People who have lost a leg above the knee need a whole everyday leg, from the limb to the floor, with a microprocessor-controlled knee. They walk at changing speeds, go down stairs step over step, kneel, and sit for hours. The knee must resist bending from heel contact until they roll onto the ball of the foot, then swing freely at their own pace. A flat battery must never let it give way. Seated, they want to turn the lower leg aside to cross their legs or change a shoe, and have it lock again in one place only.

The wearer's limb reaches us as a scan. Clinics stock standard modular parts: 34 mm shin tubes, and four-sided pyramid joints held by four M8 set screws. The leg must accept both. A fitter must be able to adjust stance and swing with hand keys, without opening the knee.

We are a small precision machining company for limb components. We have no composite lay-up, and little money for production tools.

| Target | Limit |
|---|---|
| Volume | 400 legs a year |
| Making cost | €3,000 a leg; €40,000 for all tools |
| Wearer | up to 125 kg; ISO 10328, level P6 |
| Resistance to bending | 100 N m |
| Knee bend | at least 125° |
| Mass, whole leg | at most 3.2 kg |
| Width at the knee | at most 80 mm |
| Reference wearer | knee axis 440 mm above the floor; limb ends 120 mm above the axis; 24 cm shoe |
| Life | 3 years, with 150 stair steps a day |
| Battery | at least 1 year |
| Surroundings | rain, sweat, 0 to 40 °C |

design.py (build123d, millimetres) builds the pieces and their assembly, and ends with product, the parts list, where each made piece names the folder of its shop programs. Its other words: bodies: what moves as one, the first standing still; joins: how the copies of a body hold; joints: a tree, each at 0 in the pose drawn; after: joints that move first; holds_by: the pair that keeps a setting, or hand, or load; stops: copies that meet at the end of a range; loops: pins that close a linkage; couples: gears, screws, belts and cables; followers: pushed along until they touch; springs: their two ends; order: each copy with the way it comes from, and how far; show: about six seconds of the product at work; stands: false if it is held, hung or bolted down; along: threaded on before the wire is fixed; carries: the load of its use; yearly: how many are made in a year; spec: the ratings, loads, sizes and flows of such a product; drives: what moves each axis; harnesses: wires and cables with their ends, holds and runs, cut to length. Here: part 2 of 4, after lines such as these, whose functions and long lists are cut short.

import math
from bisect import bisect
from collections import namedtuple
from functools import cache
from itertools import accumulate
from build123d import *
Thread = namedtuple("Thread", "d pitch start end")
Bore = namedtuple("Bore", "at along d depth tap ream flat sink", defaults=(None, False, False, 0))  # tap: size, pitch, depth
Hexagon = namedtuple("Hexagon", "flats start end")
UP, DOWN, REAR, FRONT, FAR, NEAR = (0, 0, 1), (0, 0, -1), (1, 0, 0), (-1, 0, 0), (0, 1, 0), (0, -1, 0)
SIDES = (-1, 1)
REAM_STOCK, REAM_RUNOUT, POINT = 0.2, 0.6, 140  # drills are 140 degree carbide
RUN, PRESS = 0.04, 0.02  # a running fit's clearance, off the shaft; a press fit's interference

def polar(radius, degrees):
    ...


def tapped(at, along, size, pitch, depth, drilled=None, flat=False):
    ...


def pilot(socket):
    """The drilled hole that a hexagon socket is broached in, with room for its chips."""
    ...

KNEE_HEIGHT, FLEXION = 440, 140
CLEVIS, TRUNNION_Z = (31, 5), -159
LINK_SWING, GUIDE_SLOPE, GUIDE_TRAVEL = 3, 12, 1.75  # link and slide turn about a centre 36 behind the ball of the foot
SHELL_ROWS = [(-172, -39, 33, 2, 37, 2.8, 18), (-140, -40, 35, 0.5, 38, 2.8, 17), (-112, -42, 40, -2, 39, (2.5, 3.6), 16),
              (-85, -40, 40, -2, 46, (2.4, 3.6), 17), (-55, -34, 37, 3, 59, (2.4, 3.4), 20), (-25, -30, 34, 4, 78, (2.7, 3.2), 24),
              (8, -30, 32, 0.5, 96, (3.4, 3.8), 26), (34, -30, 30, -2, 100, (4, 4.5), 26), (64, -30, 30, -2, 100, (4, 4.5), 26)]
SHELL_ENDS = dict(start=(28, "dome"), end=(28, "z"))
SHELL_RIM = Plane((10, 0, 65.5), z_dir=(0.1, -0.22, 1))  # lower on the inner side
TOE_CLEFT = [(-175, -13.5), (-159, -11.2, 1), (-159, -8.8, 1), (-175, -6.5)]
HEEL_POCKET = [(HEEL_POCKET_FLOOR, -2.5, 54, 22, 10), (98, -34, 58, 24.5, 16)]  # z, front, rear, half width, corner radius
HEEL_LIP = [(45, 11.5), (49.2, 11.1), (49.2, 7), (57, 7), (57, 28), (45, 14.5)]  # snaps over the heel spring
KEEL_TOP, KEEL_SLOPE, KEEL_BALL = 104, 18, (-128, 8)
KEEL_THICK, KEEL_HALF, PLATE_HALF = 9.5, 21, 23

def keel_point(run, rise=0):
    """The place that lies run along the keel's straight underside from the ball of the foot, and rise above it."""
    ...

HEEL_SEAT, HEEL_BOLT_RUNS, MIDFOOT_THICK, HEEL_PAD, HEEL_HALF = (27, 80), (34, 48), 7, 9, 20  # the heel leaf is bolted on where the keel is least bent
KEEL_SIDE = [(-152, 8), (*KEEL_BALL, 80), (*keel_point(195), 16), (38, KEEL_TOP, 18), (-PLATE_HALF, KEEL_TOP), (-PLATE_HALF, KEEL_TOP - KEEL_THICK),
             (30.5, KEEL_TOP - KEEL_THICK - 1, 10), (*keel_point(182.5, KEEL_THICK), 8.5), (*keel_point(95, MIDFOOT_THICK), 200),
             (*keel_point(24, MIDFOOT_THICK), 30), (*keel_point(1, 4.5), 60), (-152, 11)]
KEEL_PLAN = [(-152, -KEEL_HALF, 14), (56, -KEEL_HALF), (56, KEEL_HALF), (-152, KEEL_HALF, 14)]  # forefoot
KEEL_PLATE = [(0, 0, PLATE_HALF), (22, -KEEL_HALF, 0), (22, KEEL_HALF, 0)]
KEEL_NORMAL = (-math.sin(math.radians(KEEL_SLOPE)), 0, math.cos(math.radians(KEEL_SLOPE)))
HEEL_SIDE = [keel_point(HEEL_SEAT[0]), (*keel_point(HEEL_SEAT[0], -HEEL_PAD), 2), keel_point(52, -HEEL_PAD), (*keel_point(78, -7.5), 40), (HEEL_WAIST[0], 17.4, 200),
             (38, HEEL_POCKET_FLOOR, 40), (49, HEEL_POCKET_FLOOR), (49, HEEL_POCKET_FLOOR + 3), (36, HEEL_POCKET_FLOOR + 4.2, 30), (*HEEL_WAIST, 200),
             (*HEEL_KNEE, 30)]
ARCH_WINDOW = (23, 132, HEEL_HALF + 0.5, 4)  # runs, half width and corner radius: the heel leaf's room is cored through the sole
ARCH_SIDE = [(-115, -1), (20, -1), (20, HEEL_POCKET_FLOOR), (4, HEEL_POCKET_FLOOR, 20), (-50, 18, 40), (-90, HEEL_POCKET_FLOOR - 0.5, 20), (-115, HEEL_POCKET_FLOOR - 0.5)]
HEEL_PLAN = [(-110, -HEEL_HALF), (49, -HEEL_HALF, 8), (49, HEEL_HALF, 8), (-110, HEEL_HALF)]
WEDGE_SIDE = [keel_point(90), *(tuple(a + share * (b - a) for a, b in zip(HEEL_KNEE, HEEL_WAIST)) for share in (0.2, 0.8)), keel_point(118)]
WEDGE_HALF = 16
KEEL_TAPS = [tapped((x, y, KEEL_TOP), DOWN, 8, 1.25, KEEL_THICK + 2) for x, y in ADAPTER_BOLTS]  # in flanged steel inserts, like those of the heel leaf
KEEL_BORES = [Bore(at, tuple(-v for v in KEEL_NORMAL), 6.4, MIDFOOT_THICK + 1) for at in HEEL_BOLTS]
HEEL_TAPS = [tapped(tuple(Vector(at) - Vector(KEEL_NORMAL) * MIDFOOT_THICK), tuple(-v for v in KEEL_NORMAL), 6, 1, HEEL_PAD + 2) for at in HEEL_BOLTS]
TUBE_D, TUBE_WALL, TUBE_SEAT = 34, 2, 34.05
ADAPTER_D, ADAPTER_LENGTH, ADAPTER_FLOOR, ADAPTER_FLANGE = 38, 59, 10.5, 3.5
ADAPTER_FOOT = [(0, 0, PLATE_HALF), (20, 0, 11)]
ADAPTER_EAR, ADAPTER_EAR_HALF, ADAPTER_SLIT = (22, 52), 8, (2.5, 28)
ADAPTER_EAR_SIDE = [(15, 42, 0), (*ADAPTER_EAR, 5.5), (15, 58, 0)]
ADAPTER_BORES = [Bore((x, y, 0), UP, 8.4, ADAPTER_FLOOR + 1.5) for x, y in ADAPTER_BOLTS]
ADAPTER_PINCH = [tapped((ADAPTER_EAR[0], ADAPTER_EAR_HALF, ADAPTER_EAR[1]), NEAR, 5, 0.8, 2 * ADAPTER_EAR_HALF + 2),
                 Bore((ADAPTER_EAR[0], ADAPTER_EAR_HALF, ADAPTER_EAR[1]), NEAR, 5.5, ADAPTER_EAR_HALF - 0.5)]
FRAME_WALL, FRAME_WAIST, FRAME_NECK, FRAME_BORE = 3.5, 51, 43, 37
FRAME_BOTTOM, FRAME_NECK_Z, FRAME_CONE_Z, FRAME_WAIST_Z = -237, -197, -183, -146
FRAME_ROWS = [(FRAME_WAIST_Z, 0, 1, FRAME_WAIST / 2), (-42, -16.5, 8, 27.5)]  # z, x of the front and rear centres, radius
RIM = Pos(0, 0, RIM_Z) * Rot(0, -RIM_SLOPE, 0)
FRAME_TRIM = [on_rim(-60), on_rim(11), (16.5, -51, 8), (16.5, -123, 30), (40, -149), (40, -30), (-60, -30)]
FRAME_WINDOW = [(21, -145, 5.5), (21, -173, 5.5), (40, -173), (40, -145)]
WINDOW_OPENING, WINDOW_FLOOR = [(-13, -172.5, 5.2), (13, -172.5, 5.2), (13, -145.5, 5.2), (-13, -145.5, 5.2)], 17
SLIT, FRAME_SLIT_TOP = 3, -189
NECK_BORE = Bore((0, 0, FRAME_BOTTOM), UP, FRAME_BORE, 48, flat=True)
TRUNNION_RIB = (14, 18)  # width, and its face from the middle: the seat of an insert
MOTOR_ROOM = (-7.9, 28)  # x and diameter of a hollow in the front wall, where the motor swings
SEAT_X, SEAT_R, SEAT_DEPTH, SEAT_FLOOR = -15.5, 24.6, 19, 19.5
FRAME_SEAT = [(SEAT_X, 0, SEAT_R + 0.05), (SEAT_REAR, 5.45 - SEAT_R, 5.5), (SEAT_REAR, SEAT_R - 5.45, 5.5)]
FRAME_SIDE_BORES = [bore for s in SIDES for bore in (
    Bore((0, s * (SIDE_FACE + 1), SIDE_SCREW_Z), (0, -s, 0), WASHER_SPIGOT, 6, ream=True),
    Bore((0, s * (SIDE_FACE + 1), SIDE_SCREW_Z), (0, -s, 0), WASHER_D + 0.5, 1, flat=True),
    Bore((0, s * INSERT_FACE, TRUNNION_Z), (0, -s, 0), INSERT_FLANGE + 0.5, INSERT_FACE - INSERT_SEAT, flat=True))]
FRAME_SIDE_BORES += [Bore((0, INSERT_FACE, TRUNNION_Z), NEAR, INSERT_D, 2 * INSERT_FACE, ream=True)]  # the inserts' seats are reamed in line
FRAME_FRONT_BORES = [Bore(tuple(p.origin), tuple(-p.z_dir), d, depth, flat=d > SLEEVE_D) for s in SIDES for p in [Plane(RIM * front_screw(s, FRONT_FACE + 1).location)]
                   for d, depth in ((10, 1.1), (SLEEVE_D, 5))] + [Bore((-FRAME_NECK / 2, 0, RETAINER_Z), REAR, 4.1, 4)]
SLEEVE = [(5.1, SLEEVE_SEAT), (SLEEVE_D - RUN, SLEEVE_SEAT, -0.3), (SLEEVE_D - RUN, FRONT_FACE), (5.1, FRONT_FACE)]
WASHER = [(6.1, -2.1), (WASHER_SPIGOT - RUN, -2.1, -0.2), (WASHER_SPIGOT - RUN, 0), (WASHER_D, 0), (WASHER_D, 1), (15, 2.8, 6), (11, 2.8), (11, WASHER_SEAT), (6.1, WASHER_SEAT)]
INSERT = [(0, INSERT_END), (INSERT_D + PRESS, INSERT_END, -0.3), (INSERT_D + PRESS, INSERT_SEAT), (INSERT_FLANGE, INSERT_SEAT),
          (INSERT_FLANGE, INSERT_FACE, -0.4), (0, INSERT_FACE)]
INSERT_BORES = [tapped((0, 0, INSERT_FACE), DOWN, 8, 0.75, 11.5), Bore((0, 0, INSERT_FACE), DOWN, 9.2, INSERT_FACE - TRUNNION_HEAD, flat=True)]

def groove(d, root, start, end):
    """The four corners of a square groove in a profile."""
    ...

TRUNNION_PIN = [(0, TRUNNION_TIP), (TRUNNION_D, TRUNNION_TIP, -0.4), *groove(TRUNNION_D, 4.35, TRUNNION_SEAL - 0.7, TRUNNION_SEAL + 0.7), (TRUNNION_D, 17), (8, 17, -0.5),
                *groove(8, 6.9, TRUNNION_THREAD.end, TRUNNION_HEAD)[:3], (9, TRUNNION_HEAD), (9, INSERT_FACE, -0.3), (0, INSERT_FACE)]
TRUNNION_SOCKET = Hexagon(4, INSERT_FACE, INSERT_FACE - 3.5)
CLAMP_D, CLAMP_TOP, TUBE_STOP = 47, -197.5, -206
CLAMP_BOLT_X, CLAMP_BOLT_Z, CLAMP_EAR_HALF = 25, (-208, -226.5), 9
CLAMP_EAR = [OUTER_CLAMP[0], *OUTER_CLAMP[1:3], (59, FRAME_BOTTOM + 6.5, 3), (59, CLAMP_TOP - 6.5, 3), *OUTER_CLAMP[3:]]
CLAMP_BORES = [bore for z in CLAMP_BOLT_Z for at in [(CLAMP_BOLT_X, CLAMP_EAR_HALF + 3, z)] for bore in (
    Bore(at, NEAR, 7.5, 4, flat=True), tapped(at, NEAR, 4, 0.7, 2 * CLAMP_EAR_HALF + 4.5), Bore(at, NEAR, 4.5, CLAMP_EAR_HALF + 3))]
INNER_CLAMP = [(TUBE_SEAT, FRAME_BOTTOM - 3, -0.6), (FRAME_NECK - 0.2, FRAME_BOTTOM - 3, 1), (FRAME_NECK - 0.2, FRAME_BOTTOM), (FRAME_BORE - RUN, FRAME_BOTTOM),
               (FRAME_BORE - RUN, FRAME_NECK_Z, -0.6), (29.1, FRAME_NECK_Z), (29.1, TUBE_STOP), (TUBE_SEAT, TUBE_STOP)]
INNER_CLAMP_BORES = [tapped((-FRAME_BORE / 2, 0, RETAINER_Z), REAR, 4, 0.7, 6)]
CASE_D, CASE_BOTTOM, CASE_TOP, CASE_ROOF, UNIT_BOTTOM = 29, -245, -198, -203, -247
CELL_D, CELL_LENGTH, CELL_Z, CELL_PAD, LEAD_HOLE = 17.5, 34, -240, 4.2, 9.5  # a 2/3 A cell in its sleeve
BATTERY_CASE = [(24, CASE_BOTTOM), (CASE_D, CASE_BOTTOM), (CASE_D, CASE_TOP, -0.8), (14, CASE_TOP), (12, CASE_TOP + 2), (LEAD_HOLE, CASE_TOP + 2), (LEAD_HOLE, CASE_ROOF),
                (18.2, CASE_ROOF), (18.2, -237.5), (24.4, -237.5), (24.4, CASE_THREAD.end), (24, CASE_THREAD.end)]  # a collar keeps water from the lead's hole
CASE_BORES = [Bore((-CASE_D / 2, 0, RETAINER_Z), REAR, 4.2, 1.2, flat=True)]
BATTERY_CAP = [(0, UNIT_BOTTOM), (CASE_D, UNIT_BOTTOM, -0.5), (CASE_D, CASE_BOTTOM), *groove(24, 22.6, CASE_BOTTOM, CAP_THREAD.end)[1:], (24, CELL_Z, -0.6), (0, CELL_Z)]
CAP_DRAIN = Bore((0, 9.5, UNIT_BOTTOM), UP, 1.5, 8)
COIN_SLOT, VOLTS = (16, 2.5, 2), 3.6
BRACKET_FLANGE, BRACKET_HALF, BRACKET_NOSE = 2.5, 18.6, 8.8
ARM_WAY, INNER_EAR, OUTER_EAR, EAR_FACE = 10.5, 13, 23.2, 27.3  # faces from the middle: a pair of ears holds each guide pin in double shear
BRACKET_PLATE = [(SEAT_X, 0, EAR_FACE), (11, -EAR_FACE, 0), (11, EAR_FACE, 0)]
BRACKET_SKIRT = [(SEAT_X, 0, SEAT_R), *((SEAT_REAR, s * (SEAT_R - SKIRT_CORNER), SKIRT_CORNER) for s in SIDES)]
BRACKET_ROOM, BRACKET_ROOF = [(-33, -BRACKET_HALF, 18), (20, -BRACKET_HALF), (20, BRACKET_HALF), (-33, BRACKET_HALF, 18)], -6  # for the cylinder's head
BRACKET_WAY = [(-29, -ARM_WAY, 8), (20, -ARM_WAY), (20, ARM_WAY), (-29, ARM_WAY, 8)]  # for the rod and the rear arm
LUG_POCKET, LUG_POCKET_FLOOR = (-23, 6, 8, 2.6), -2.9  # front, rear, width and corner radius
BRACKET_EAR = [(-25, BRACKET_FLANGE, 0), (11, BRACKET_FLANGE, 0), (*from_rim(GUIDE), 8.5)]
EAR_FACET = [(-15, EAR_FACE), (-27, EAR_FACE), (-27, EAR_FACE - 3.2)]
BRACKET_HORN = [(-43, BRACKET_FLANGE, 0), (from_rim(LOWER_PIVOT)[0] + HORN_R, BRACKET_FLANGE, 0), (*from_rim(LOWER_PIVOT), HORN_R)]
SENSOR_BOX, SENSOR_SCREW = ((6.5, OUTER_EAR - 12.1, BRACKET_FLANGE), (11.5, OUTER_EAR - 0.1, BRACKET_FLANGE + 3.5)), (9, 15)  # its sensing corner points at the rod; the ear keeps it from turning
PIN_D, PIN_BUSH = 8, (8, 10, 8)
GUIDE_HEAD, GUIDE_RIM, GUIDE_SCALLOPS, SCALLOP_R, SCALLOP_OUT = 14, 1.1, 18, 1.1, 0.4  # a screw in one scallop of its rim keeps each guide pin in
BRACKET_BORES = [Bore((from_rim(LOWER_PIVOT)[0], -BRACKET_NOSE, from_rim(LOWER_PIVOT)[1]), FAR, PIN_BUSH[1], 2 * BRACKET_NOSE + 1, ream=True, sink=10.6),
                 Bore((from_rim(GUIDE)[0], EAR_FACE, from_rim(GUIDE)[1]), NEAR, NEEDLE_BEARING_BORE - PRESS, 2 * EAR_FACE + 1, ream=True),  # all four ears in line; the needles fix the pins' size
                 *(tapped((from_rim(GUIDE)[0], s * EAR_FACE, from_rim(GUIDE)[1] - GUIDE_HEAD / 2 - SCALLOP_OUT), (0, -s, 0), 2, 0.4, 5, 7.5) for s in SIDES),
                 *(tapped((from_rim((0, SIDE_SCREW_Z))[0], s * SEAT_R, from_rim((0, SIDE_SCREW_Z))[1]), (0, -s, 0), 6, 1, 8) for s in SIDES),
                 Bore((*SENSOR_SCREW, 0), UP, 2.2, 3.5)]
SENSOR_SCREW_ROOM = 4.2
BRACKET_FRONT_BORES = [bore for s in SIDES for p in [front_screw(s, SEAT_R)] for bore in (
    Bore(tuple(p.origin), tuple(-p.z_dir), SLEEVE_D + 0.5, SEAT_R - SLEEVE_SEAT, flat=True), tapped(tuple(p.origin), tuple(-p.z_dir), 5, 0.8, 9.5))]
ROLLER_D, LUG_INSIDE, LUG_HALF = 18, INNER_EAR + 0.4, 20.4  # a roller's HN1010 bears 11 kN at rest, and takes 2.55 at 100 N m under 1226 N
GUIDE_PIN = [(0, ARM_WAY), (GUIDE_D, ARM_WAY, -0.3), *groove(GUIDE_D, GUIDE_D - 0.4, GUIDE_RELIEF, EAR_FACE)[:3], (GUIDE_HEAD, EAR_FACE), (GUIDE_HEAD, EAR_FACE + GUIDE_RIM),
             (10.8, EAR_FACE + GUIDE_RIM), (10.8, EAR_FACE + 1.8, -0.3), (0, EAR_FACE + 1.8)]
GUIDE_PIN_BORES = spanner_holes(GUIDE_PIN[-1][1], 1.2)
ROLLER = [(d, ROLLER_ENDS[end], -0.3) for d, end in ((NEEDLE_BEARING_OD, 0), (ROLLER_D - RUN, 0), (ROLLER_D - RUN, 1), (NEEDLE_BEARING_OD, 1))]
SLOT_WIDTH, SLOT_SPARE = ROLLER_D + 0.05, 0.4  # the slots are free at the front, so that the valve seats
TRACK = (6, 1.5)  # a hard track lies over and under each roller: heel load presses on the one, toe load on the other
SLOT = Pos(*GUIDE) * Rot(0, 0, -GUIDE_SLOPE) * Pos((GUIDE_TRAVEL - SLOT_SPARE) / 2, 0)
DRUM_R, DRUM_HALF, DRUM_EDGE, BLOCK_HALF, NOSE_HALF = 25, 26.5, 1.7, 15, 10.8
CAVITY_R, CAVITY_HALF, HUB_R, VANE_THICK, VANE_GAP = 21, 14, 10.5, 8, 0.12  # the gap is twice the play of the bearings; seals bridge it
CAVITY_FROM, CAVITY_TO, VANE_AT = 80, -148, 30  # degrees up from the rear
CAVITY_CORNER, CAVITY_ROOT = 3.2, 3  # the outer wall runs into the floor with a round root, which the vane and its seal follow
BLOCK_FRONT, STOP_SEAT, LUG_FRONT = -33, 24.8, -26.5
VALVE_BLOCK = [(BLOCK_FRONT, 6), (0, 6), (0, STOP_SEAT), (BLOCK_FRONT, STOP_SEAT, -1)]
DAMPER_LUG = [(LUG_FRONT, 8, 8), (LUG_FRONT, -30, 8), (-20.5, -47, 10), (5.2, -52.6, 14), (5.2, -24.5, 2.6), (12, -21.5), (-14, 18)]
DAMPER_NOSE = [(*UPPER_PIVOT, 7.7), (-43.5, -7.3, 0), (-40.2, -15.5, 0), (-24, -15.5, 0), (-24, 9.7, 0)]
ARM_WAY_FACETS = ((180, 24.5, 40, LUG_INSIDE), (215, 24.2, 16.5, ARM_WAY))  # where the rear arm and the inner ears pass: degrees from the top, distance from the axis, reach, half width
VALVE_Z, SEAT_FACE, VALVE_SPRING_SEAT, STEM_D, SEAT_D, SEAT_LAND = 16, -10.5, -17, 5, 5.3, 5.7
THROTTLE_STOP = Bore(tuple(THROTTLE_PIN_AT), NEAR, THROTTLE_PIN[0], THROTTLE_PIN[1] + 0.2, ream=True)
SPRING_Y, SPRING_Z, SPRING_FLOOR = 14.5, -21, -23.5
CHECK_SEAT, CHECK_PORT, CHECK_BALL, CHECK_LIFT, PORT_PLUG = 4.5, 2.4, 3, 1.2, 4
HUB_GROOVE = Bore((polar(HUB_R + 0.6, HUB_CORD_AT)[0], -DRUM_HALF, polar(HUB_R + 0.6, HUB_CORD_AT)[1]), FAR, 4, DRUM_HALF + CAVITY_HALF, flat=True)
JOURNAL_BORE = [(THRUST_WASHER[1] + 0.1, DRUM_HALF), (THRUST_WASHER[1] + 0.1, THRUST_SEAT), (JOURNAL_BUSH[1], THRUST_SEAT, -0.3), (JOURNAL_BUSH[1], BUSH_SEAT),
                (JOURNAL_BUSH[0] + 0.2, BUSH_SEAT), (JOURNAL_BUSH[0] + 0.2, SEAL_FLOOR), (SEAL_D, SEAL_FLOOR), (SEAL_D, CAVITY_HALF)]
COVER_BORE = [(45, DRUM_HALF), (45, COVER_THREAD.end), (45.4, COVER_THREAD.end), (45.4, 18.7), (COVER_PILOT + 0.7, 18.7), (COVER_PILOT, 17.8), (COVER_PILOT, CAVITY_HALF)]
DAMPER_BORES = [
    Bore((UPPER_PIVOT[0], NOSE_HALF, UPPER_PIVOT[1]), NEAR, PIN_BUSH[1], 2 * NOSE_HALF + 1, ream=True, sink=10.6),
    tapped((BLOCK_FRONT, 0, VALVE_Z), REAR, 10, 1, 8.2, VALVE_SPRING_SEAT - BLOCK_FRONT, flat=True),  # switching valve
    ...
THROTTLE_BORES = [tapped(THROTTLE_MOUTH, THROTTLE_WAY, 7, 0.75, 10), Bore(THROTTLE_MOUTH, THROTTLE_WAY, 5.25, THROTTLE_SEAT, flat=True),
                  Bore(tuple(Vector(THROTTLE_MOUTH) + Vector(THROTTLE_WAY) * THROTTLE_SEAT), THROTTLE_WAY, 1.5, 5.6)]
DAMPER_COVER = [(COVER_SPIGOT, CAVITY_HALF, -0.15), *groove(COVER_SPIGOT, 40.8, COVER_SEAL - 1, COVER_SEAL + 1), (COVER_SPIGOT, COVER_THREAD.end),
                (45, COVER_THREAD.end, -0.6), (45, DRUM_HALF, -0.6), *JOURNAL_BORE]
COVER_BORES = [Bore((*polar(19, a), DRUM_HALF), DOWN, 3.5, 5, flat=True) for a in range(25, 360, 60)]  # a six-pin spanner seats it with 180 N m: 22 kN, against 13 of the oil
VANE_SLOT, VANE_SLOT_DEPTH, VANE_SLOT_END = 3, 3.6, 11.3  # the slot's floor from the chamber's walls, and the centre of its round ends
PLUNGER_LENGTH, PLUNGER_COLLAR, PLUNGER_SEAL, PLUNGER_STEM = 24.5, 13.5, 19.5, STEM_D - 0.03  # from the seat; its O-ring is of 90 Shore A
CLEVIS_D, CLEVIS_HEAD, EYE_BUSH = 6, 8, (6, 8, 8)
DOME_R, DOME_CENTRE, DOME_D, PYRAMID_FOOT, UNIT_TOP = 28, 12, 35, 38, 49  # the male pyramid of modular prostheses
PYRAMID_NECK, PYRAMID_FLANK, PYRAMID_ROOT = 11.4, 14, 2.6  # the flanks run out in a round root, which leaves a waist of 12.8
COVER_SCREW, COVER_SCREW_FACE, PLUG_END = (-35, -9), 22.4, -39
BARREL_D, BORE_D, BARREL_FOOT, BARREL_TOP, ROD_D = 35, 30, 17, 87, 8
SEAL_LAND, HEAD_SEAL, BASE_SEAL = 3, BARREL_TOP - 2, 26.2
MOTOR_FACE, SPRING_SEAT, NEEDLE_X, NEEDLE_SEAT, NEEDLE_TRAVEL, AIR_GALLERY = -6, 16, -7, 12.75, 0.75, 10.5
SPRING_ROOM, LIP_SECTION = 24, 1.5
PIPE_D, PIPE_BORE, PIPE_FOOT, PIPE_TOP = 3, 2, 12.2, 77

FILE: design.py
PISTON_UNDER, PISTON_TOP, BOSS_TOP, BOSS_D, BOSS_LEAD = 68, 76, 91.5, 16, 3  # the boss cushions the last 10 degrees, and enters its seal with a rounded 15 degree lead
PIPE_SEAL, PIPE_GLAND, PIPE_WASHER = 72.4, (6.2, 2.6), (3.2, 6, 0.5)  # the pipe's O-ring lies in a reamed gland under a washer, 4 below the thread's end
PISTON_SEAL, PISTON_SPIGOT, SPRING_TOP = 71.5, 17.6, 74
PISTON = [(0, 62), (PISTON_SPIGOT, 62, -0.6), (PISTON_SPIGOT, PISTON_UNDER), (BORE_D - 0.1, PISTON_UNDER, -0.4),
          *groove(BORE_D - 0.1, BORE_D - 2 * LIP_SECTION, PISTON_SEAL - 1.6, PISTON_SEAL + 1.6), (BORE_D - 0.1, PISTON_TOP, -0.4), (BOSS_D, PISTON_TOP),
          (BOSS_D, BOSS_TOP - BOSS_LEAD, 4), (BOSS_D - 2 * BOSS_LEAD * math.tan(math.radians(15)), BOSS_TOP, 0.6), (0, BOSS_TOP)]
AIR_CHECK_X, AIR_CHECK_SEAT, AIR_CHECK_PORT, AIR_BALL = 5.6, 70, 1.5, 2.5
PISTON_BORES = [tapped((0, 0, BOSS_TOP), DOWN, 7, 0.75, 12.5), Bore((0, 0, BOSS_TOP), DOWN, PIPE_GLAND[0], BOSS_TOP - PIPE_SEAL - REAM_RUNOUT, ream=True, flat=True),
                Bore((0, 0, 62), UP, PIPE_D + 0.2, 11),
                tapped((AIR_CHECK_X, 0, 62), UP, 4, 0.7, 6, AIR_CHECK_SEAT - 62, flat=True),
                Bore((AIR_CHECK_X, 0, AIR_CHECK_SEAT), UP, AIR_CHECK_PORT, PISTON_TOP - AIR_CHECK_SEAT + 1), Bore((AIR_CHECK_X, 0, BOSS_TOP), DOWN, 2, BOSS_TOP - PISTON_TOP)]
BALL_RETAINER, BALL_THREAD, RETAINER_SLOT = [(0, -4), (4, -4, -0.5), (4, 0, -0.5), (0, 0)], Thread(4, 0.7, 0, -4), (1, 0.8)
RETAINER_BORES = [Bore((0, 0, 0), DOWN, AIR_CHECK_PORT, 5)]
EYE_R, EYE_SHANK, EYE_HALF, LOCK_NUT = 5.5, 11.5, 4.6, 2.5
EYE_NECK, LOCK_NUT_FLATS = 5.6, 7  # the eye's shank and the nut's corners are as slim as the rod, and clear the drum by 0.5 with the knee straight
ROD_FOOT, ROD_SHOULDER, ROD_HOLLOW, MAGNET_LENGTH = PIPE_SEAL + PIPE_GLAND[1] + PIPE_WASHER[2], 151.5, 128.5, 10  # the magnet, north pole up, sets the sensor at 9 degrees of bend and resets it at 2
ROD_THREADS = [Thread(7, 0.75, ROD_FOOT + 5, BOSS_TOP - 1.2), Thread(5, 0.8, ROD_SHOULDER + 10, ROD_SHOULDER + 1.2)]
PISTON_ROD = [(0, ROD_FOOT), (5.95, ROD_FOOT), (5.95, ROD_THREADS[0].start), (7, ROD_THREADS[0].start, -0.5), *groove(7, 5.95, BOSS_TOP - 1.2, BOSS_TOP)[:3],
              (ROD_D - 0.03, BOSS_TOP), (ROD_D - 0.03, ROD_SHOULDER, -0.4),
              *groove(5, 3.9, ROD_SHOULDER, ROD_SHOULDER + 1.2)[1:], (5, ROD_SHOULDER + 10, -0.5), (0, ROD_SHOULDER + 10)]
ROD_BORES = [Bore((0, 0, ROD_FOOT), UP, 4.5, ROD_HOLLOW - ROD_FOOT, flat=True), Bore((0, ROD_D / 2, BOSS_TOP + 2.2), NEAR, 2, ROD_D + 0.5)]
ROD_NUT = [(0, 0), (8.1, 0, -0.5), (8.1, LOCK_NUT, -0.5), (0, LOCK_NUT)]
ROD_NUT_BORES = [tapped((0, 0, LOCK_NUT), DOWN, ROD_THREADS[1].d, ROD_THREADS[1].pitch, LOCK_NUT + 2)]
EYE_SIDE = [(0, 0, EYE_R), (-ROD_D / 2 - EYE_R, -EYE_NECK, -EYE_R), (-ROD_D / 2, -EYE_SHANK, 0), (ROD_D / 2, -EYE_SHANK, 0), (ROD_D / 2 + EYE_R, -EYE_NECK, -EYE_R)]
EYE_BORES = [Bore((0, EYE_HALF, 0), NEAR, EYE_BUSH[1], 2 * EYE_HALF + 1, ream=True, sink=8.6), tapped((0, 0, -EYE_SHANK), UP, 5, 0.8, 9.5)]
HEAD_FOOT, HEAD_BEAD, HEAD_TOP, HEAD_BOSS, HEAD_D, HEAD_SHIFT = 79, 89, 103, 110, 31, 2
HEAD_THREAD = Thread(32, 1, HEAD_FOOT, BARREL_TOP - SEAL_LAND)
CUSHION_SEAL, CUSHION_SEAL_Z, CUSHION_ROOF, ROD_SEAL_Z, HEAD_EDGE = (BOSS_D, 22, 5.2), 80.4, 96, 99, 2
CYLINDER_HEAD = [(32, HEAD_FOOT, -0.6), *groove(32, 30, HEAD_THREAD.end, HEAD_SEAL + 1), (32, BARREL_TOP), (36.5, BARREL_TOP, -0.3), (36.5, HEAD_TOP),
                 (20, HEAD_TOP), (20, HEAD_BOSS, 3), (PIN_BUSH[1], HEAD_BOSS, -0.3), (PIN_BUSH[1], HEAD_BOSS - 8.2), (8.2, HEAD_BOSS - 8.2),
                 *groove(8.2, ROD_D + 2 * LIP_SECTION, ROD_SEAL_Z + 1.1, ROD_SEAL_Z - 1.1), (8.2, CUSHION_ROOF), (BOSS_D + 1, CUSHION_ROOF),
                 *groove(BOSS_D + 1, CUSHION_SEAL[1], CUSHION_SEAL_Z + CUSHION_SEAL[2], CUSHION_SEAL_Z - 0.2)[:3], (20.4, CUSHION_SEAL_Z - 0.2), (20.4, HEAD_FOOT, -0.4)]
CUSHION_X, CUSHION_SEAT, CUSHION_GALLERY = 12.8, 89.5, 91.5
HEAD_BORES = [tapped((CUSHION_X, 0, HEAD_TOP), DOWN, 5, 0.5, 6, HEAD_TOP - CUSHION_SEAT, flat=True), Bore((CUSHION_X, 0, HEAD_FOOT), UP, 1.5, 11.5),
              tapped((HEAD_SHIFT - HEAD_D / 2, 0, CUSHION_GALLERY), REAR, 3, 0.5, 6.5, 26)]
CUSHION_THREAD, CUSHION_SOCKET = Thread(5, 0.5, 9, 17.5), Hexagon(2, 17.5, 15)
CUSHION_NEEDLE = [(0, -1.5), (0.8, -1.5), (2.2, 2), (2.2, 3.6), (4.4, 3.6, -0.3), *groove(4.4, 2.8, 4.8, 6.2), *groove(4.4, 4.2, 8, 9)[:3], (5, 9, -0.3), (5, 17.5, -0.3), (0, 17.5)]

# ---- Rotator and socket, along their own z from the centre of the pyramid's dome

def on_dome(d):
    return math.sqrt(DOME_R ** 2 - d ** 2 / 4) + RUN / 2


ALIGNMENT = 6  # the set screws tilt the socket back
RECEIVER_D, RECEIVER_TOP, ROTATOR_D, ROTATOR_TOP, SOCKET_FOOT = 39, 48.5, 37, 61.5, 70
POST_D, POST_SHOULDER, POST_TOP, NUT_D, NUT_FLATS = 18, 57.5, 64.5, 23, 21  # the nut is tight on the post's shoulder, and the head turns under it
POST_THREAD = Thread(16, 1, POST_TOP, POST_SHOULDER + 1.2)
ROTATOR_BODY = [(0, 38.5), (28.4, 38.5), (28.4, on_dome(28.4)), (31, on_dome(31)), (32.4, on_dome(31)), (RECEIVER_D, 25), (RECEIVER_D, 46), (ROTATOR_D + 0.5, RECEIVER_TOP),
                (POST_D - RUN, RECEIVER_TOP, 0.5), (POST_D - RUN, POST_SHOULDER, -0.2), *groove(POST_THREAD.d, 14.7, POST_SHOULDER, POST_THREAD.end)[1:],
                (POST_THREAD.d, POST_TOP, -0.6), (0, POST_TOP)]
SET_SCREW_Z = 29.6  # four M8 set screws, as on every pyramid receiver
BUTTON_ANGLE, BUTTON_Z, BUTTON_TRAVEL, BUTTON_NECK, BUTTON_FLOOR, BUTTON_END = -60, 43, 3.5, 3.5, -16.5, -4.5
DOG_R, DOG_THICK, DOG_WIDTH, DOG_FLOOR, DOG_ROOM = 15.2, 4, 7, 42, 52.5  # the dog straddles the button's neck, and keys head to body with its flats
DOG_PLAY, HEAD_PLAY = 0.12, 0.12  # of the dog between the button's shoulders, where retaining compound fills it, and of the head under its washer
BUTTON_WAY = (*polar(1, BUTTON_ANGLE), 0)
SET_SCREW_BORES = [tapped((*polar(RECEIVER_D / 2 + 1, a), SET_SCREW_Z), (*polar(-math.cos(math.radians(PYRAMID_FLANK)), a), math.sin(math.radians(PYRAMID_FLANK))), 8, 1.25, 10, 12)
                   for a in (0, 90, 180, 270)]
ROTATOR_BORES = [Bore((*polar(RECEIVER_D / 2, BUTTON_ANGLE), BUTTON_Z), tuple(-v for v in BUTTON_WAY), 6, RECEIVER_D / 2 - BUTTON_FLOOR, flat=True)]
BUTTON = [(0, BUTTON_END), (5.9, BUTTON_END, -0.3), *groove(5.9, BUTTON_NECK - RUN, DOG_R - (DOG_THICK + DOG_PLAY) / 2, DOG_R + (DOG_THICK + DOG_PLAY) / 2),
          (5.9, RECEIVER_D / 2 + BUTTON_TRAVEL + 0.5), (10, RECEIVER_D / 2 + BUTTON_TRAVEL + 0.5, -0.4), (10, 36, 2), (0, 36)]
WASHER_FLOOR = POST_SHOULDER - 1 - HEAD_PLAY
ROTATOR_HEAD = [(28.4, RECEIVER_TOP), (ROTATOR_D, RECEIVER_TOP, -0.3), (ROTATOR_D, ROTATOR_TOP, -0.5), (NUT_D + 0.2, ROTATOR_TOP), (NUT_D + 0.2, WASHER_FLOOR), (POST_D, WASHER_FLOOR),
                (POST_D, DOG_ROOM, -0.4), (28.4, DOG_ROOM)]
ROTATOR_SCREWS = [polar(15, a) for a in (45, 135, 225, 315)]
ROTATOR_HEAD_BORES = [tapped((x, y, ROTATOR_TOP), DOWN, 4, 0.7, 6.8, 7.9) for x, y in ROTATOR_SCREWS]
ROTATOR_WASHER = (POST_D + 0.4, NUT_D, WASHER_FLOOR + HEAD_PLAY, POST_SHOULDER)
ROTATOR_NUT = [(0, POST_SHOULDER), (NUT_D, POST_SHOULDER, -0.2), (NUT_D, POST_TOP, -0.5), (0, POST_TOP)]
NUT_BORES = [tapped((0, 0, POST_SHOULDER), UP, POST_THREAD.d, POST_THREAD.pitch, 9)]
SOCKET_SHIFT, SOCKET_WALL, SOCKET_FLOOR, ANCHOR_D, ANCHOR_THICK = 10, 5, 14, 50, 4
SOCKET_BOWL = [(0, SOCKET_FLOOR), (57.5, SOCKET_FLOOR, 6), (300, 250), (0, 250)]  # the thick floor runs round into the wall: under 15 MPa at 100 N m
SOCKET_SCREWS = [(i * 11, j * 15.5) for i in SIDES for j in SIDES]
SOCKET_PLATE = [(0, ROTATOR_TOP), (63, ROTATOR_TOP, -1.5), (63, SOCKET_FOOT, -0.8), (0, SOCKET_FOOT)]
SOCKET_PLATE_BORES = [*(tapped((x, y, SOCKET_FOOT), DOWN, 5, 0.8, 10.2) for x, y in SOCKET_SCREWS),
                      *(Bore((x - SOCKET_SHIFT, y, SOCKET_FOOT), DOWN, 4.5, 9.5, sink=9.4) for x, y in ROTATOR_SCREWS),
                      Bore((-SOCKET_SHIFT, 0, ROTATOR_TOP), UP, NUT_D + 0.5, POST_TOP - ROTATOR_TOP + 0.3, flat=True)]
ANCHOR = [(0, 0), (ANCHOR_D, 0, -0.5), (ANCHOR_D, ANCHOR_THICK, -0.3), (0, ANCHOR_THICK)]
ANCHOR_BORES = [Bore((x, y, ANCHOR_THICK), DOWN, 5.5, ANCHOR_THICK + 1, sink=11.2) for x, y in SOCKET_SCREWS]
SOCKET_PLANE = Plane((0, 0, 0), x_dir=UP, z_dir=FAR)
SOCKET_ROWS = [(0, -31, 31, -31, 31, 2), (30, -41, 42, -40, 40, 2), (70, -51, 58, -50, 50, 2), (110, -51, 76, -56, 56, 2),
               (150, -48, 91, -60, 60, 2), (195, -47, 103, -65, 65, 2.1), (240, -49, 111, -70, 70, 2.2)]
SOCKET_BRIM = [(-100, 196), (-25, 196, 60), (40, 236, 60), (100, 236), (100, 260), (-100, 260)]  # low in the groin, high over the hip
# Suction keeps the leg on: a one-way valve lets the air out as the limb goes in, and a bonded end pad seals the screws
VALVE_BOSS, VALVE_PORT = (28, 14), Bore((2, 49.5, 45), NEAR, 18, 14)
END_PAD = [(0, 0), (50, 0), (56, 7, 0.8), (24, 2.5, 30), (0, 2.5)]

# ---- Springs: wire, outside diameter, active coils, free and fitted length
CHECK_BALL_Y = CHECK_SEAT - math.sqrt(CHECK_BALL ** 2 - CHECK_PORT ** 2) / 2
RETURN_SPRING = (1.5, 23.4, 6.5, 98, SPRING_TOP - SPRING_SEAT)  # shot-peened; 30 N with the knee straight (0.9 N m), 60 N at full stroke
# The two link springs shut the valve with 54 N, against 26 of the valve spring, 9 of the return spring and 10 of the hanging shin; in swing the cylinder's push opens it.
# Their plugs give 45 to 127 N: the brake lets go at 40 to 370 N on the ball of the foot, which moves the switching point of an 800 N wearer by 15
LINK_SPRING = (0.85, 5, 10, 17.7, SPRING_FLOOR - PLUG_END)
VALVE_SPRING = (0.9, 8.7, 3.5, 13.5, VALVE_SPRING_SEAT - SEAT_FACE + PLUNGER_COLLAR)  # it alone lifts the plunger, and must break its O-ring loose
CHECK_SPRING = (0.2, 2.8, 9, 8.5, 7.5)
CHECK_SPRING_END = CHECK_BALL_Y - math.sqrt(CHECK_BALL ** 2 - (CHECK_SPRING[1] - 2 * CHECK_SPRING[0]) ** 2) / 2 - CHECK_SPRING[4]
CHECK_PIN = CHECK_BALL_Y - CHECK_BALL / 2 - CHECK_LIFT - CHECK_SPRING_END  # guides the spring and stops the ball short of the side passage
CHECK_THREAD, CHECK_SOCKET = Thread(5, 0.8, 0, 5), Hexagon(2, 5, 2.8)
CHECK_SCREW = [(0, -CHECK_PIN), (2.2, -CHECK_PIN, -0.3), (2.2, 0), (5, 0, -0.5), (5, 5, -0.5), (0, 5)]
BUTTON_SPRING = (0.6, 5.5, 8, 16, BUTTON_END - BUTTON_FLOOR)


# ---- Sketches and features that the pieces share


def contour(points):
    """The steps (start, end, signed radius) round an outline; a fourth number bows the edge that arrives at that point."""
    ends = []
    for before, point, after in zip(points[-1:] + points[:-1], points, points[1:] + points[:1]):
        here, size = Vector(*point[:2]), point[2] if len(point) > 2 else 0
        back, on = (Vector(*before[:2]) - here).normalized(), (Vector(*after[:2]) - here).normalized()
        cut = size / math.tan(math.radians(back.get_angle(on)) / 2) if size > 0 else -size
        ends.append((here + back * cut, here + on * cut, math.copysign(max(size, 0), on.cross(back).Z), point[3] if len(point) > 3 else 0))
    steps = [step for (a, b, radius, _), (c, _, _, bow) in zip(ends, ends[1:] + ends[:1]) for step in ((a, b, radius), (b, c, bow))]
    return [((a.X, a.Y), (b.X, b.Y), radius) for a, b, radius in steps if (b - a).length > 1e-6]


def halved(profile):
    return [(d / 2, *rest) for d, *rest in profile]


def outline(points, plane=Plane.XY):
    with BuildSketch(plane) as sketch:
        with BuildLine():
            for start, end, radius in contour(points):
                RadiusArc(start, end, -radius) if radius else Line(start, end)
        make_face()
    return sketch.sketch


def belt(circles, plane=Plane.XY):
    tangents = []
    for (ax, ay, ar), (bx, by, br) in zip(circles, circles[1:] + circles[:1]):
        heading = math.atan2(by - ay, bx - ax) - math.asin((br - ar) / math.hypot(bx - ax, by - ay))
        out = Vector(math.sin(heading), -math.cos(heading))
        tangents.append((Vector(ax, ay) + out * ar, Vector(bx, by) + out * br))
    with BuildSketch(plane) as sketch:
        with BuildLine():
            for (a, b), (c, _) in zip(tangents, tangents[1:] + tangents[:1]):
                Line(a, b)
                if (c - b).length > 1e-6:
                    TangentArc(b, c, tangent=b - a)
        make_face()
    return sketch.sketch


def turned(profile, mode=Mode.ADD):
    revolve(outline(halved(profile), Plane.XZ), Axis.Z, mode=mode)


def block(low, high, mode=Mode.ADD):
    with Locations(low):
        Box(*(b - a for a, b in zip(low, high)), align=Align.MIN, mode=mode)


def bore_profile(bore):
    """A hole as its tools leave it: the drill's point, the reamed or tapped length, the countersink."""
    drill, deep = (bore.d - REAM_STOCK, bore.depth + REAM_RUNOUT) if bore.ream else (bore.d, bore.depth)
    mouth, length = (bore.tap[0], bore.tap[2]) if bore.tap else (bore.d, bore.depth)
    points = [(0, 0), *([(bore.sink, 0), (mouth, (bore.sink - mouth) / 2)] if bore.sink else [(mouth, 0)]), (mouth, length)]
    points += [(drill, length), (drill, deep)] if mouth != drill else []
    return points + [(0, deep + (0 if bore.flat else drill / 2 / math.tan(math.radians(POINT / 2))))]


def drilled(bores):
    for bore in bores:
        frame = Plane(bore.at, z_dir=bore.along)
        revolve(outline(halved(bore_profile(bore)), Plane(bore.at, frame.x_dir, -frame.y_dir)), Axis(bore.at, bore.along), mode=Mode.SUBTRACT)


def hexagon(flats, plane=Plane.XY):
    with BuildSketch(plane) as sketch:
        RegularPolygon(flats / 2, 6, major_radius=False)
    return sketch.sketch


def serrated(d, count, start, end):
    """Scallops round a head; one of them lies on the y axis."""
    with BuildSketch(Plane.XY.offset(start)) as scallops:
        with PolarLocations(d / 2 + SCALLOP_OUT, count, start_angle=90):
            Circle(SCALLOP_R)
    extrude(scallops.sketch, end - start, dir=UP, mode=Mode.SUBTRACT)


def spanner_flats(across, start):
    for side in SIDES:
        with Locations((0, side * (across / 2 + 2), start)):
            Box(across, 4, 5, align=(Align.CENTER, Align.CENTER, Align.MIN), mode=Mode.SUBTRACT)


def broached(socket):
    drilled([pilot(socket)])
    extrude(hexagon(socket.flats, Plane.XY.offset(socket.end)), socket.start - socket.end, dir=UP, mode=Mode.SUBTRACT)


def turned_piece(profile, bores=(), socket=None):
    with BuildPart() as piece:
        turned(profile)
        drilled(bores)
        if socket:
            broached(socket)
    return piece.part


def section(x, y0, y1, z0, z1, n, mid, slope, side):
    """The outline across X at x: y0 to y1 wide at height mid, z0 to z1 high. n: 2 an ellipse, 3 full, 6 nearly square; (above, below) if they differ. Both halves lean in from mid by slope, the draft."""
    y, half, edges = (y0 + y1) / 2, (y1 - y0) / 2, []
    for high, power in zip((z1 - mid, z0 - mid), n if isinstance(n, tuple) else (n, n)):
        if abs(high) < 1e-6:
            edges.append(Edge.make_line((x, y1, mid), (x, y0, mid)))
            continue
        lean = min(slope * abs(high), 0.6 * half)
        turns = [k * math.pi / 400 for k in range(401)]
        rise = [abs(math.sin(t)) ** (2 / power) if 0 < k < 400 else 0 for k, t in enumerate(turns)]
        fine = [Vector(x, y + (half - lean * r) * math.copysign(abs(math.cos(t)) ** (2 / power), math.cos(t)), mid + high * r) for t, r in zip(turns, rise)]
        run = [0, *accumulate((b - a).length for a, b in zip(fine, fine[1:]))]
        spots = [(bisect(run, s := run[-1] * k / 12) - 1, s) for k in range(1, 12)]
        points = [fine[0], *(fine[i] + (fine[i + 1] - fine[i]) * ((s - run[i]) / (run[i + 1] - run[i])) for i, s in spots), fine[-1]]
        ways = [Vector(0, -lean, way * high).normalized() * (run[-1] / 12) for way in (1, -1)]
        edges.append(Edge.make_spline(points, ways, parameters=list(range(13)), scale=False))
    return Wire([edges[side < 0], Edge.make_line((x, y0, mid), (x, y1, mid))] if side else edges)


def rounded(s, depth, how):
    """Rows that close the end s over depth: a "dome", a barrel about "y" or "z" (which narrows at its tip, for draft), or "flat" with an edge of that radius."""
    x, y0, y1, z0, z1, n, mid = s
    y, out = (y0 + y1) / 2, []
    for f in (0.12, 0.2, 0.3, 0.4, 0.5, 0.6, 0.7, 0.8, 0.87, 0.93, 0.97, 0.99, 1):
        fy, fz = {"dome": (f, f), "y": (1, f), "z": (f, 1 - (1 - f) ** 4 * 1.3), "flat": (1, 1)}[how]
        edge = abs(depth) * (1 - f) * (how == "flat")
        out.append((x + depth * (1 - math.sqrt(1 - f * f)), y + (y0 - y) * fy + edge, y + (y1 - y) * fy - edge, mid + (z0 - mid) * fz + edge, mid + (z1 - mid) * fz - edge, n, mid))
    return out


def even(rows):
    """Rows at even steps, on curves that pass through the given ones and never overshoot them: a loft through uneven sections bulges."""
    flat = [(*r[:5], *(r[5] if isinstance(r[5], tuple) else (r[5], r[5])), r[6]) for r in rows]
    steps = [math.hypot(b[0] - a[0], max(abs(v - u) for u, v in zip(a[1:5], b[1:5]))) for a, b in zip(flat, flat[1:])]
    rates = [[(v - u) / h for u, v in zip(a, b)] for a, b, h in zip(flat, flat[1:], steps)]
    slopes = [rates[0], *([2 * p * q / (p + q) if p * q > 0 else 0 for p, q in zip(a, b)] for a, b in zip(rates, rates[1:])), rates[-1]]
    out, count = [], min(max(round(sum(steps) / 15), 20), 40)
    for i in range(count):
        s, k = i * sum(steps) / (count - 1), 0
        while k < len(steps) - 1 and s > steps[k]:
            s, k = s - steps[k], k + 1
        t, h = s / steps[k], steps[k]
        r = [(1 + 2 * t) * (1 - t) ** 2 * a + t * (1 - t) ** 2 * h * p + t * t * (3 - 2 * t) * b + t * t * (t - 1) * h * q for a, b, p, q in zip(flat[k], flat[k + 1], slopes[k], slopes[k + 1])]
        out.append((*r[:5], (r[5], r[6]), r[7]))
    return out


def laid(rows, wall, start, end, past):
    rows = [(*r[:5], r[5] if len(r) > 5 else 2.5, r[6] if len(r) > 6 else (r[3] + r[4]) / 2) for r in rows]
    if wall:
        slope = lambda k, i: (rows[min(k + 1, len(rows) - 1)][i] - rows[max(k - 1, 0)][i]) / (rows[min(k + 1, len(rows) - 1)][0] - rows[max(k - 1, 0)][0])
        rows = [(r[0], *(r[i] + wall * math.hypot(1, slope(k, i)) * (1 if i % 2 else -1) for i in range(1, 5)), *r[5:]) for k, r in enumerate(rows)]
    for way, how in ((1, start), (-1, end)):
        first, rest = (rows[0], rows[1:]) if way > 0 else (rows[-1], rows[-2::-1])
        first = (first[0] + way * (wall if how else -past * bool(wall)), *first[1:])
        rows = ((rounded(first, way * max(how[0] - wall, 1), how[1]) if how else [first]) + rest)[::way]
    return even(rows)


def body(rows, wall=0.0, start=None, end=None, side=0, past=1.0, draft=1.5, at=Plane.XY):
    """A smooth solid along X through rows (x, y0, y1, z0, z1, n, mid); n and mid may be left off; mid = z0 (a flat bottom) is for solid bodies with square or dome ends only.
    start, end: (depth, "dome", "y", "z" or "flat") closes that end inside the first or last x, round or with an edge radius, and the next row lies further in than depth; None cuts it square and leaves it open.
    With wall: the room inside, which runs past an open end. side: 1 or -1 gives only what lies above or below mid; a room then reaches 1 past it, so that a half shell is the one less the other. at: where X, Y and Z lie."""
    rows = [(*r[:6], r[6] - side * bool(wall)) for r in laid(rows, wall, start, end, past)]
    near = [(rows[max(k - 1, 0)], rows[min(k + 1, len(rows) - 1)]) for k in range(len(rows))]
    steep = [min(math.hypot(1, max(abs(b[1] - a[1]), abs(b[2] - a[2])) / (b[0] - a[0])), 4) for a, b in near]
    return Solid.make_loft([at * section(*r, math.tan(math.radians(draft)) * s, side) for r, s in zip(rows, steep)])


# ---- Foot and tube


@cache
def foot_skin():
    with BuildPart() as skin:
        add(body(SHELL_ROWS, **SHELL_ENDS))
        split(bisect_by=SHELL_RIM, keep=Keep.BOTTOM)
        split(bisect_by=Plane.XY)
        extrude(outline(TOE_CLEFT), 50, dir=UP, mode=Mode.SUBTRACT)
    return skin.part


def heel_room():
    with BuildPart() as room:
        for z, front, rear, half, radius in HEEL_POCKET:
            with BuildSketch(Plane(((front + rear) / 2, 0, z))):
                RectangleRounded(rear - front, 2 * half, radius)
        loft(ruled=True)
        extrude(outline(HEEL_LIP, Plane.XZ), 8, both=True, mode=Mode.SUBTRACT)
    return room.part


def toe_room():
    """The tunnel that the keel lies in; it widens toward the ankle, and clears the heads of the heel bolts."""
    side = [(-153, KEEL_BALL[1]), (KEEL_BALL[0] + 1, KEEL_BALL[1], 80), keel_point(140, -0.3), keel_point(140, 14), keel_point(22, 12.3), (-153, KEEL_BALL[1] + 4, 2)]
    plan = [(-153, -KEEL_HALF - 0.1, 12), (20, -KEEL_HALF - 1.6), (20, KEEL_HALF + 1.6), (-153, KEEL_HALF + 0.1, 12)]
    with BuildPart() as room:
        extrude(outline(side, Plane.XZ), 30, both=True)
        extrude(outline(plan), 120, dir=UP, mode=Mode.INTERSECT)
    return room.part


def arch_room():
    start, end, half, radius = ARCH_WINDOW
    x, z = keel_point((start + end) / 2, 1)
    with BuildPart() as room:
        with BuildSketch(Plane((x, 0, z), x_dir=FAR, z_dir=-Vector(KEEL_NORMAL))):
            RectangleRounded(2 * half, end - start, radius)
        extrude(amount=55, taper=-1)
    return room.part


def make_foot_shell():
    with BuildPart() as shell:
        add(foot_skin())
        add(heel_room(), mode=Mode.SUBTRACT)
        add(toe_room(), mode=Mode.SUBTRACT)
        add(arch_room(), mode=Mode.SUBTRACT)
    return shell.part


def make_arch_pad():
    with BuildPart() as pad:
        extrude(outline(ARCH_SIDE, Plane.XZ), 30, both=True)
        add(arch_room(), mode=Mode.INTERSECT)
        add(foot_skin(), mode=Mode.INTERSECT)
    return pad.part


def make_keel():
    with BuildPart() as keel:
        extrude(outline(KEEL_PLAN), KEEL_TOP, dir=UP)
        block((-30, -30, KEEL_TOP - 24), (0, 30, KEEL_TOP), Mode.SUBTRACT)
        extrude(belt(KEEL_PLATE, Plane.XY.offset(KEEL_TOP)), 24, dir=DOWN)
        extrude(outline(KEEL_SIDE, Plane.XZ), PLATE_HALF + 1, both=True, mode=Mode.INTERSECT)
        drilled(KEEL_TAPS + KEEL_BORES)
    return keel.part


def make_heel_spring():
    with BuildPart() as spring:
        extrude(outline(HEEL_SIDE, Plane.XZ), HEEL_HALF + 1, both=True)
        extrude(outline(HEEL_PLAN), KEEL_TOP, dir=UP, mode=Mode.INTERSECT)
        drilled(HEEL_TAPS)
    return spring.part


def make_heel_wedge():
    with BuildPart() as wedge:
        extrude(outline(WEDGE_SIDE, Plane.XZ), WEDGE_HALF, both=True)
    return wedge.part


def adapter_casting(stock=0):
    with BuildPart() as casting:
        extrude(belt(ADAPTER_FOOT, Plane.XY.offset(-stock)), ADAPTER_FLANGE + stock, dir=UP)
        turned([(0, 0), (2 * PLATE_HALF - 1, 0), (2 * PLATE_HALF - 1, ADAPTER_FLANGE), (ADAPTER_D, ADAPTER_FLANGE, 3), (ADAPTER_D, ADAPTER_LENGTH, -0.5), (0, ADAPTER_LENGTH)])
        extrude(belt(ADAPTER_EAR_SIDE, Plane.XZ), ADAPTER_EAR_HALF, both=True)
    return casting.part

def make_tube_adapter():
    with BuildPart() as adapter:
        add(adapter_casting())
        drilled([Bore((0, 0, ADAPTER_LENGTH), DOWN, TUBE_SEAT, ADAPTER_LENGTH - ADAPTER_FLOOR, flat=True, sink=TUBE_SEAT + 0.8)])
        with BuildSketch(Plane.YZ):
            with Locations((0, ADAPTER_LENGTH)):
                SlotOverall(2 * ADAPTER_SLIT[1], ADAPTER_SLIT[0], rotation=90)
        extrude(amount=30, mode=Mode.SUBTRACT)
        drilled(ADAPTER_BORES + ADAPTER_PINCH)
    return adapter.part


TUBE_LENGTH = KNEE_HEIGHT + TUBE_STOP - KEEL_TOP - ADAPTER_FLOOR


def make_tube():
    return turned_piece([(TUBE_D - 2 * TUBE_WALL, 0), (TUBE_D, 0, -0.5), (TUBE_D, TUBE_LENGTH, -0.5), (TUBE_D - 2 * TUBE_WALL, TUBE_LENGTH)])


# ---- Shin


def frame_form(inset=0, stock=0):
    """The frame's outside, with stock on its neck, or with inset its core."""
    with BuildPart() as form:
        for z, front, rear, radius in FRAME_ROWS:
            with BuildSketch(Plane.XY.offset(z)):
                with Locations(((front + rear) / 2, 0)):
                    SlotCenterToCenter(rear - front, 2 * (radius - inset))
        loft(ruled=True)
        waist, (rib, rib_face) = FRAME_WAIST - 2 * inset, TRUNNION_RIB
        if inset:
            turned([(0, FRAME_BOTTOM), (FRAME_BORE - 1.6, FRAME_BOTTOM), (FRAME_BORE - 1.2, FRAME_NECK_Z + 4), (waist - 2, FRAME_CONE_Z), (waist - 2, FRAME_WAIST_Z - 4),
                    (waist, FRAME_WAIST_Z), (0, FRAME_WAIST_Z)])
            x, d = MOTOR_ROOM
            with Locations((x, 0, 0)):
                add(turned_piece([(0, FRAME_CONE_Z), (d - 3, FRAME_CONE_Z), (d, FRAME_CONE_Z + 4), (d, FRAME_WAIST_Z), (0, FRAME_WAIST_Z)]))
            for side in SIDES:
                with BuildSketch(Plane.XZ.offset(side * rib_face)):
                    with Locations((0, FRAME_NECK_Z)):
                        SlotCenterToCenter(2 * (TRUNNION_Z - FRAME_NECK_Z), rib, rotation=90)
                extrude(amount=side * 10, mode=Mode.SUBTRACT)
        else:
            turned([(0, FRAME_BOTTOM), (FRAME_NECK + 2 * stock, FRAME_BOTTOM), (FRAME_NECK + 2 * stock, FRAME_NECK_Z + 3.5 * stock), (waist, FRAME_CONE_Z), (waist, FRAME_WAIST_Z),
                    (0, FRAME_WAIST_Z)])
    return form.part


def frame_trim():
    """What is milled away after casting: the rim and rear opening, the window and the bracket's seat."""
    with BuildPart() as trim:
        extrude(outline(FRAME_TRIM, Plane.XZ), 40, both=True)
        extrude(outline(FRAME_WINDOW, Plane.XZ), 40, both=True)
        extrude(outline(WINDOW_OPENING, Plane.YZ.offset(WINDOW_FLOOR)), 20, dir=REAR)
        extrude(belt(FRAME_SEAT, Plane(RIM)), SEAT_FLOOR, both=True)
    return trim.part


def make_frame():
    with BuildPart() as frame:
        add(frame_form())
        add(frame_form(FRAME_WALL), mode=Mode.SUBTRACT)
        add(frame_trim(), mode=Mode.SUBTRACT)
        with BuildSketch(Plane.YZ):
            with Locations((0, FRAME_BOTTOM)):
                SlotOverall(2 * (FRAME_SLIT_TOP - FRAME_BOTTOM), SLIT, rotation=90)
        extrude(amount=30, mode=Mode.SUBTRACT)
        drilled([NECK_BORE, *FRAME_SIDE_BORES, *FRAME_FRONT_BORES])
    return frame.part


def make_frame_washer():
    return turned_piece(WASHER)


def make_frame_sleeve():
    return turned_piece(SLEEVE)


def make_trunnion_insert():
    return turned_piece(INSERT, INSERT_BORES)


def make_trunnion_pin():
    return turned_piece(TRUNNION_PIN, socket=TRUNNION_SOCKET)


def make_outer_clamp():
    with BuildPart() as clamp:
        turned(CLAMP_EAR)
        with BuildSketch(Plane.XY.offset(FRAME_BOTTOM)) as plan:
            Circle(CLAMP_D / 2)
            Rectangle(32, 2 * CLAMP_EAR_HALF, align=(Align.MIN, Align.CENTER))
            fillet(plan.vertices().filter_by_position(Axis.X, 15, 25), 4.5)
        extrude(amount=CLAMP_TOP - FRAME_BOTTOM, mode=Mode.INTERSECT)
        block((0, -SLIT / 2, FRAME_BOTTOM), (32, SLIT / 2, CLAMP_TOP), Mode.SUBTRACT)
        drilled(CLAMP_BORES)
    return clamp.part


def make_inner_clamp():
    with BuildPart() as clamp:
        turned(INNER_CLAMP)
        block((0, -SLIT / 2, UNIT_BOTTOM), (30, SLIT / 2, FRAME_NECK_Z), Mode.SUBTRACT)
        drilled(INNER_CLAMP_BORES)
    return clamp.part


def make_battery_case():
    return turned_piece(BATTERY_CASE, CASE_BORES)


def make_battery_cap():
    with BuildPart() as cap:
        turned(BATTERY_CAP)
        with BuildSketch(Plane.XY.offset(UNIT_BOTTOM)):
            SlotOverall(*COIN_SLOT[:2])
        extrude(amount=COIN_SLOT[2], mode=Mode.SUBTRACT)
        drilled([CAP_DRAIN])
    return cap.part


def make_battery_pad():
    return turned_piece([(LEAD_HOLE, 0), (CELL_D, 0), (CELL_D, CELL_PAD), (LEAD_HOLE, CELL_PAD)])


def make_base_bracket():
    front, rear, width, corner = LUG_POCKET
    with BuildPart() as bracket:
        extrude(belt(BRACKET_EAR, Plane.XZ), EAR_FACE, both=True)
        block((-30, -ARM_WAY, 0), (20, ARM_WAY, 30), Mode.SUBTRACT)
        block((rear, 0, 0), (20, OUTER_EAR, 30), Mode.SUBTRACT)  # room for the sensor
        for side in SIDES:
            extrude(outline([(x, side * y) for x, y in EAR_FACET]), 30, dir=UP, mode=Mode.SUBTRACT)
            with Locations((0, side * (INNER_EAR + OUTER_EAR) / 2, 0)):
                Box(60, OUTER_EAR - INNER_EAR, 60, mode=Mode.SUBTRACT)
        extrude(belt(BRACKET_PLATE), BRACKET_FLANGE, dir=UP)
        extrude(belt(BRACKET_SKIRT), SEAT_DEPTH, dir=DOWN)
        extrude(outline(BRACKET_ROOM, Plane.XY.offset(BRACKET_ROOF)), SEAT_DEPTH, dir=DOWN, mode=Mode.SUBTRACT)
        extrude(outline(BRACKET_WAY), 30, both=True, mode=Mode.SUBTRACT)
        with BuildSketch(Plane(((front + rear) / 2, 0, LUG_POCKET_FLOOR))):
            with GridLocations(0, 2 * INNER_EAR + width, 1, 2):
                RectangleRounded(rear - front, width, corner)
        extrude(amount=BRACKET_FLANGE - LUG_POCKET_FLOOR, mode=Mode.SUBTRACT)
        with BuildSketch():
            SlotCenterPoint((20, SENSOR_SCREW[1]), SENSOR_SCREW, SENSOR_SCREW_ROOM)
        extrude(amount=BRACKET_ROOF, mode=Mode.SUBTRACT)
        extrude(belt(BRACKET_HORN, Plane.XZ), BRACKET_NOSE, both=True)
        drilled(BRACKET_BORES + BRACKET_FRONT_BORES)
    return bracket.part


def make_guide_pin():
    with BuildPart() as pin:
        turned(GUIDE_PIN)
        serrated(GUIDE_HEAD, GUIDE_SCALLOPS, EAR_FACE, GUIDE_PIN[-1][1])
        drilled(GUIDE_PIN_BORES)
    return pin.part


def make_slide_roller():
    return turned_piece(ROLLER)


def make_roller_track():
    with BuildPart() as track:
        Box(*TRACK, LUG_HALF - LUG_INSIDE)
    return track.part


# ---- Damper


def cavity_plan(radius):
    """The sector that the vane sweeps, out to that radius, in the middle plane."""
    with BuildSketch(Plane.XZ) as sketch:
        Circle(radius)
        Polygon((0, 0), polar(60, CAVITY_FROM), polar(60, (CAVITY_FROM + CAVITY_TO) / 2 + 180), polar(60, CAVITY_TO), align=None, mode=Mode.SUBTRACT)
        fillet([v for v in sketch.vertices() if any((Vector(v) - Vector(polar(radius, a))).length < 0.01 for a in (CAVITY_FROM, CAVITY_TO))], CAVITY_CORNER)
    return sketch.sketch


def cavity():
    """The vane's chamber with the seat of the hub. Near the hub its end walls stay square, for the vane's foot."""
    with BuildPart() as room:
        extrude(cavity_plan(CAVITY_R), CAVITY_HALF, both=True)
        fillet(room.edges().group_by(Axis.Y)[-1], CAVITY_ROOT)
        extrude(cavity_plan(CAVITY_R - CAVITY_ROOT), CAVITY_HALF, both=True)
        Cylinder(HUB_R + VANE_GAP, 2 * CAVITY_HALF, rotation=(90, 0, 0))
    return room.part


def arm_way(angle, distance, reach, half):
    """The floor of one facet of the way between the lugs."""
    floor = Plane(Rot(0, angle, 0) * Pos(0, 0, distance))
    return outline([(-30, -half), (reach, -half, 4.2), (reach, half, 4.2), (-30, half)], floor), floor.z_dir


def make_damper_body():
    with BuildPart() as damper:
        Cylinder(DRUM_R, 2 * DRUM_HALF, rotation=(90, 0, 0))
        chamfer(damper.edges().filter_by(GeomType.CIRCLE), DRUM_EDGE)
        extrude(outline(DAMPER_LUG, Plane.XZ), LUG_HALF, both=True)
        extrude(outline(VALVE_BLOCK, Plane.XZ), BLOCK_HALF, both=True)
        block((-40, -30, 0), (LUG_FRONT, 30, 9.7), Mode.SUBTRACT)  # room for the link's cheeks
        extrude(belt(DAMPER_NOSE, Plane.XZ), NOSE_HALF, both=True)
        for facet in ARM_WAY_FACETS:
            floor, out = arm_way(*facet)
            extrude(floor, 30, dir=out, mode=Mode.SUBTRACT)
        for side in SIDES:
            with BuildSketch(Plane.XZ.offset(side * INNER_EAR)):
                with Locations(SLOT):
                    SlotCenterToCenter(GUIDE_TRAVEL + SLOT_SPARE, SLOT_WIDTH)
                    RectangleRounded(TRACK[0] + 3.4, SLOT_WIDTH + 2 * TRACK[1], 1.6)
            extrude(amount=side * 15, mode=Mode.SUBTRACT)
        add(cavity(), mode=Mode.SUBTRACT)
        revolve(outline(halved([(0, DRUM_HALF + 1), (20, DRUM_HALF + 1), (20, DRUM_HALF), *JOURNAL_BORE, (0, CAVITY_HALF)])), Axis.Y, mode=Mode.SUBTRACT)
        revolve(outline([(d / 2, -y) for d, y in [(0, DRUM_HALF), *COVER_BORE, (0, CAVITY_HALF)]]), Axis.Y, mode=Mode.SUBTRACT)
        drilled([*DAMPER_BORES, *THROTTLE_BORES, THROTTLE_STOP, HUB_GROOVE])
    return damper.part


def make_damper_cover():
    return turned_piece(DAMPER_COVER, COVER_BORES)


def vane_band(width, depth, inset=0):
    """What lies within depth of the chamber's walls, round the middle of the vane."""
    with BuildPart() as band:
        extrude(belt([(VANE_SLOT_END, 0, width / 2), (CAVITY_R - inset, -width / 2, 0), (CAVITY_R - inset, width / 2, 0)]), CAVITY_HALF, both=True)
        Box(2 * (CAVITY_R - depth), 2 * width, 2 * (CAVITY_HALF - depth), mode=Mode.SUBTRACT)
    return band.part
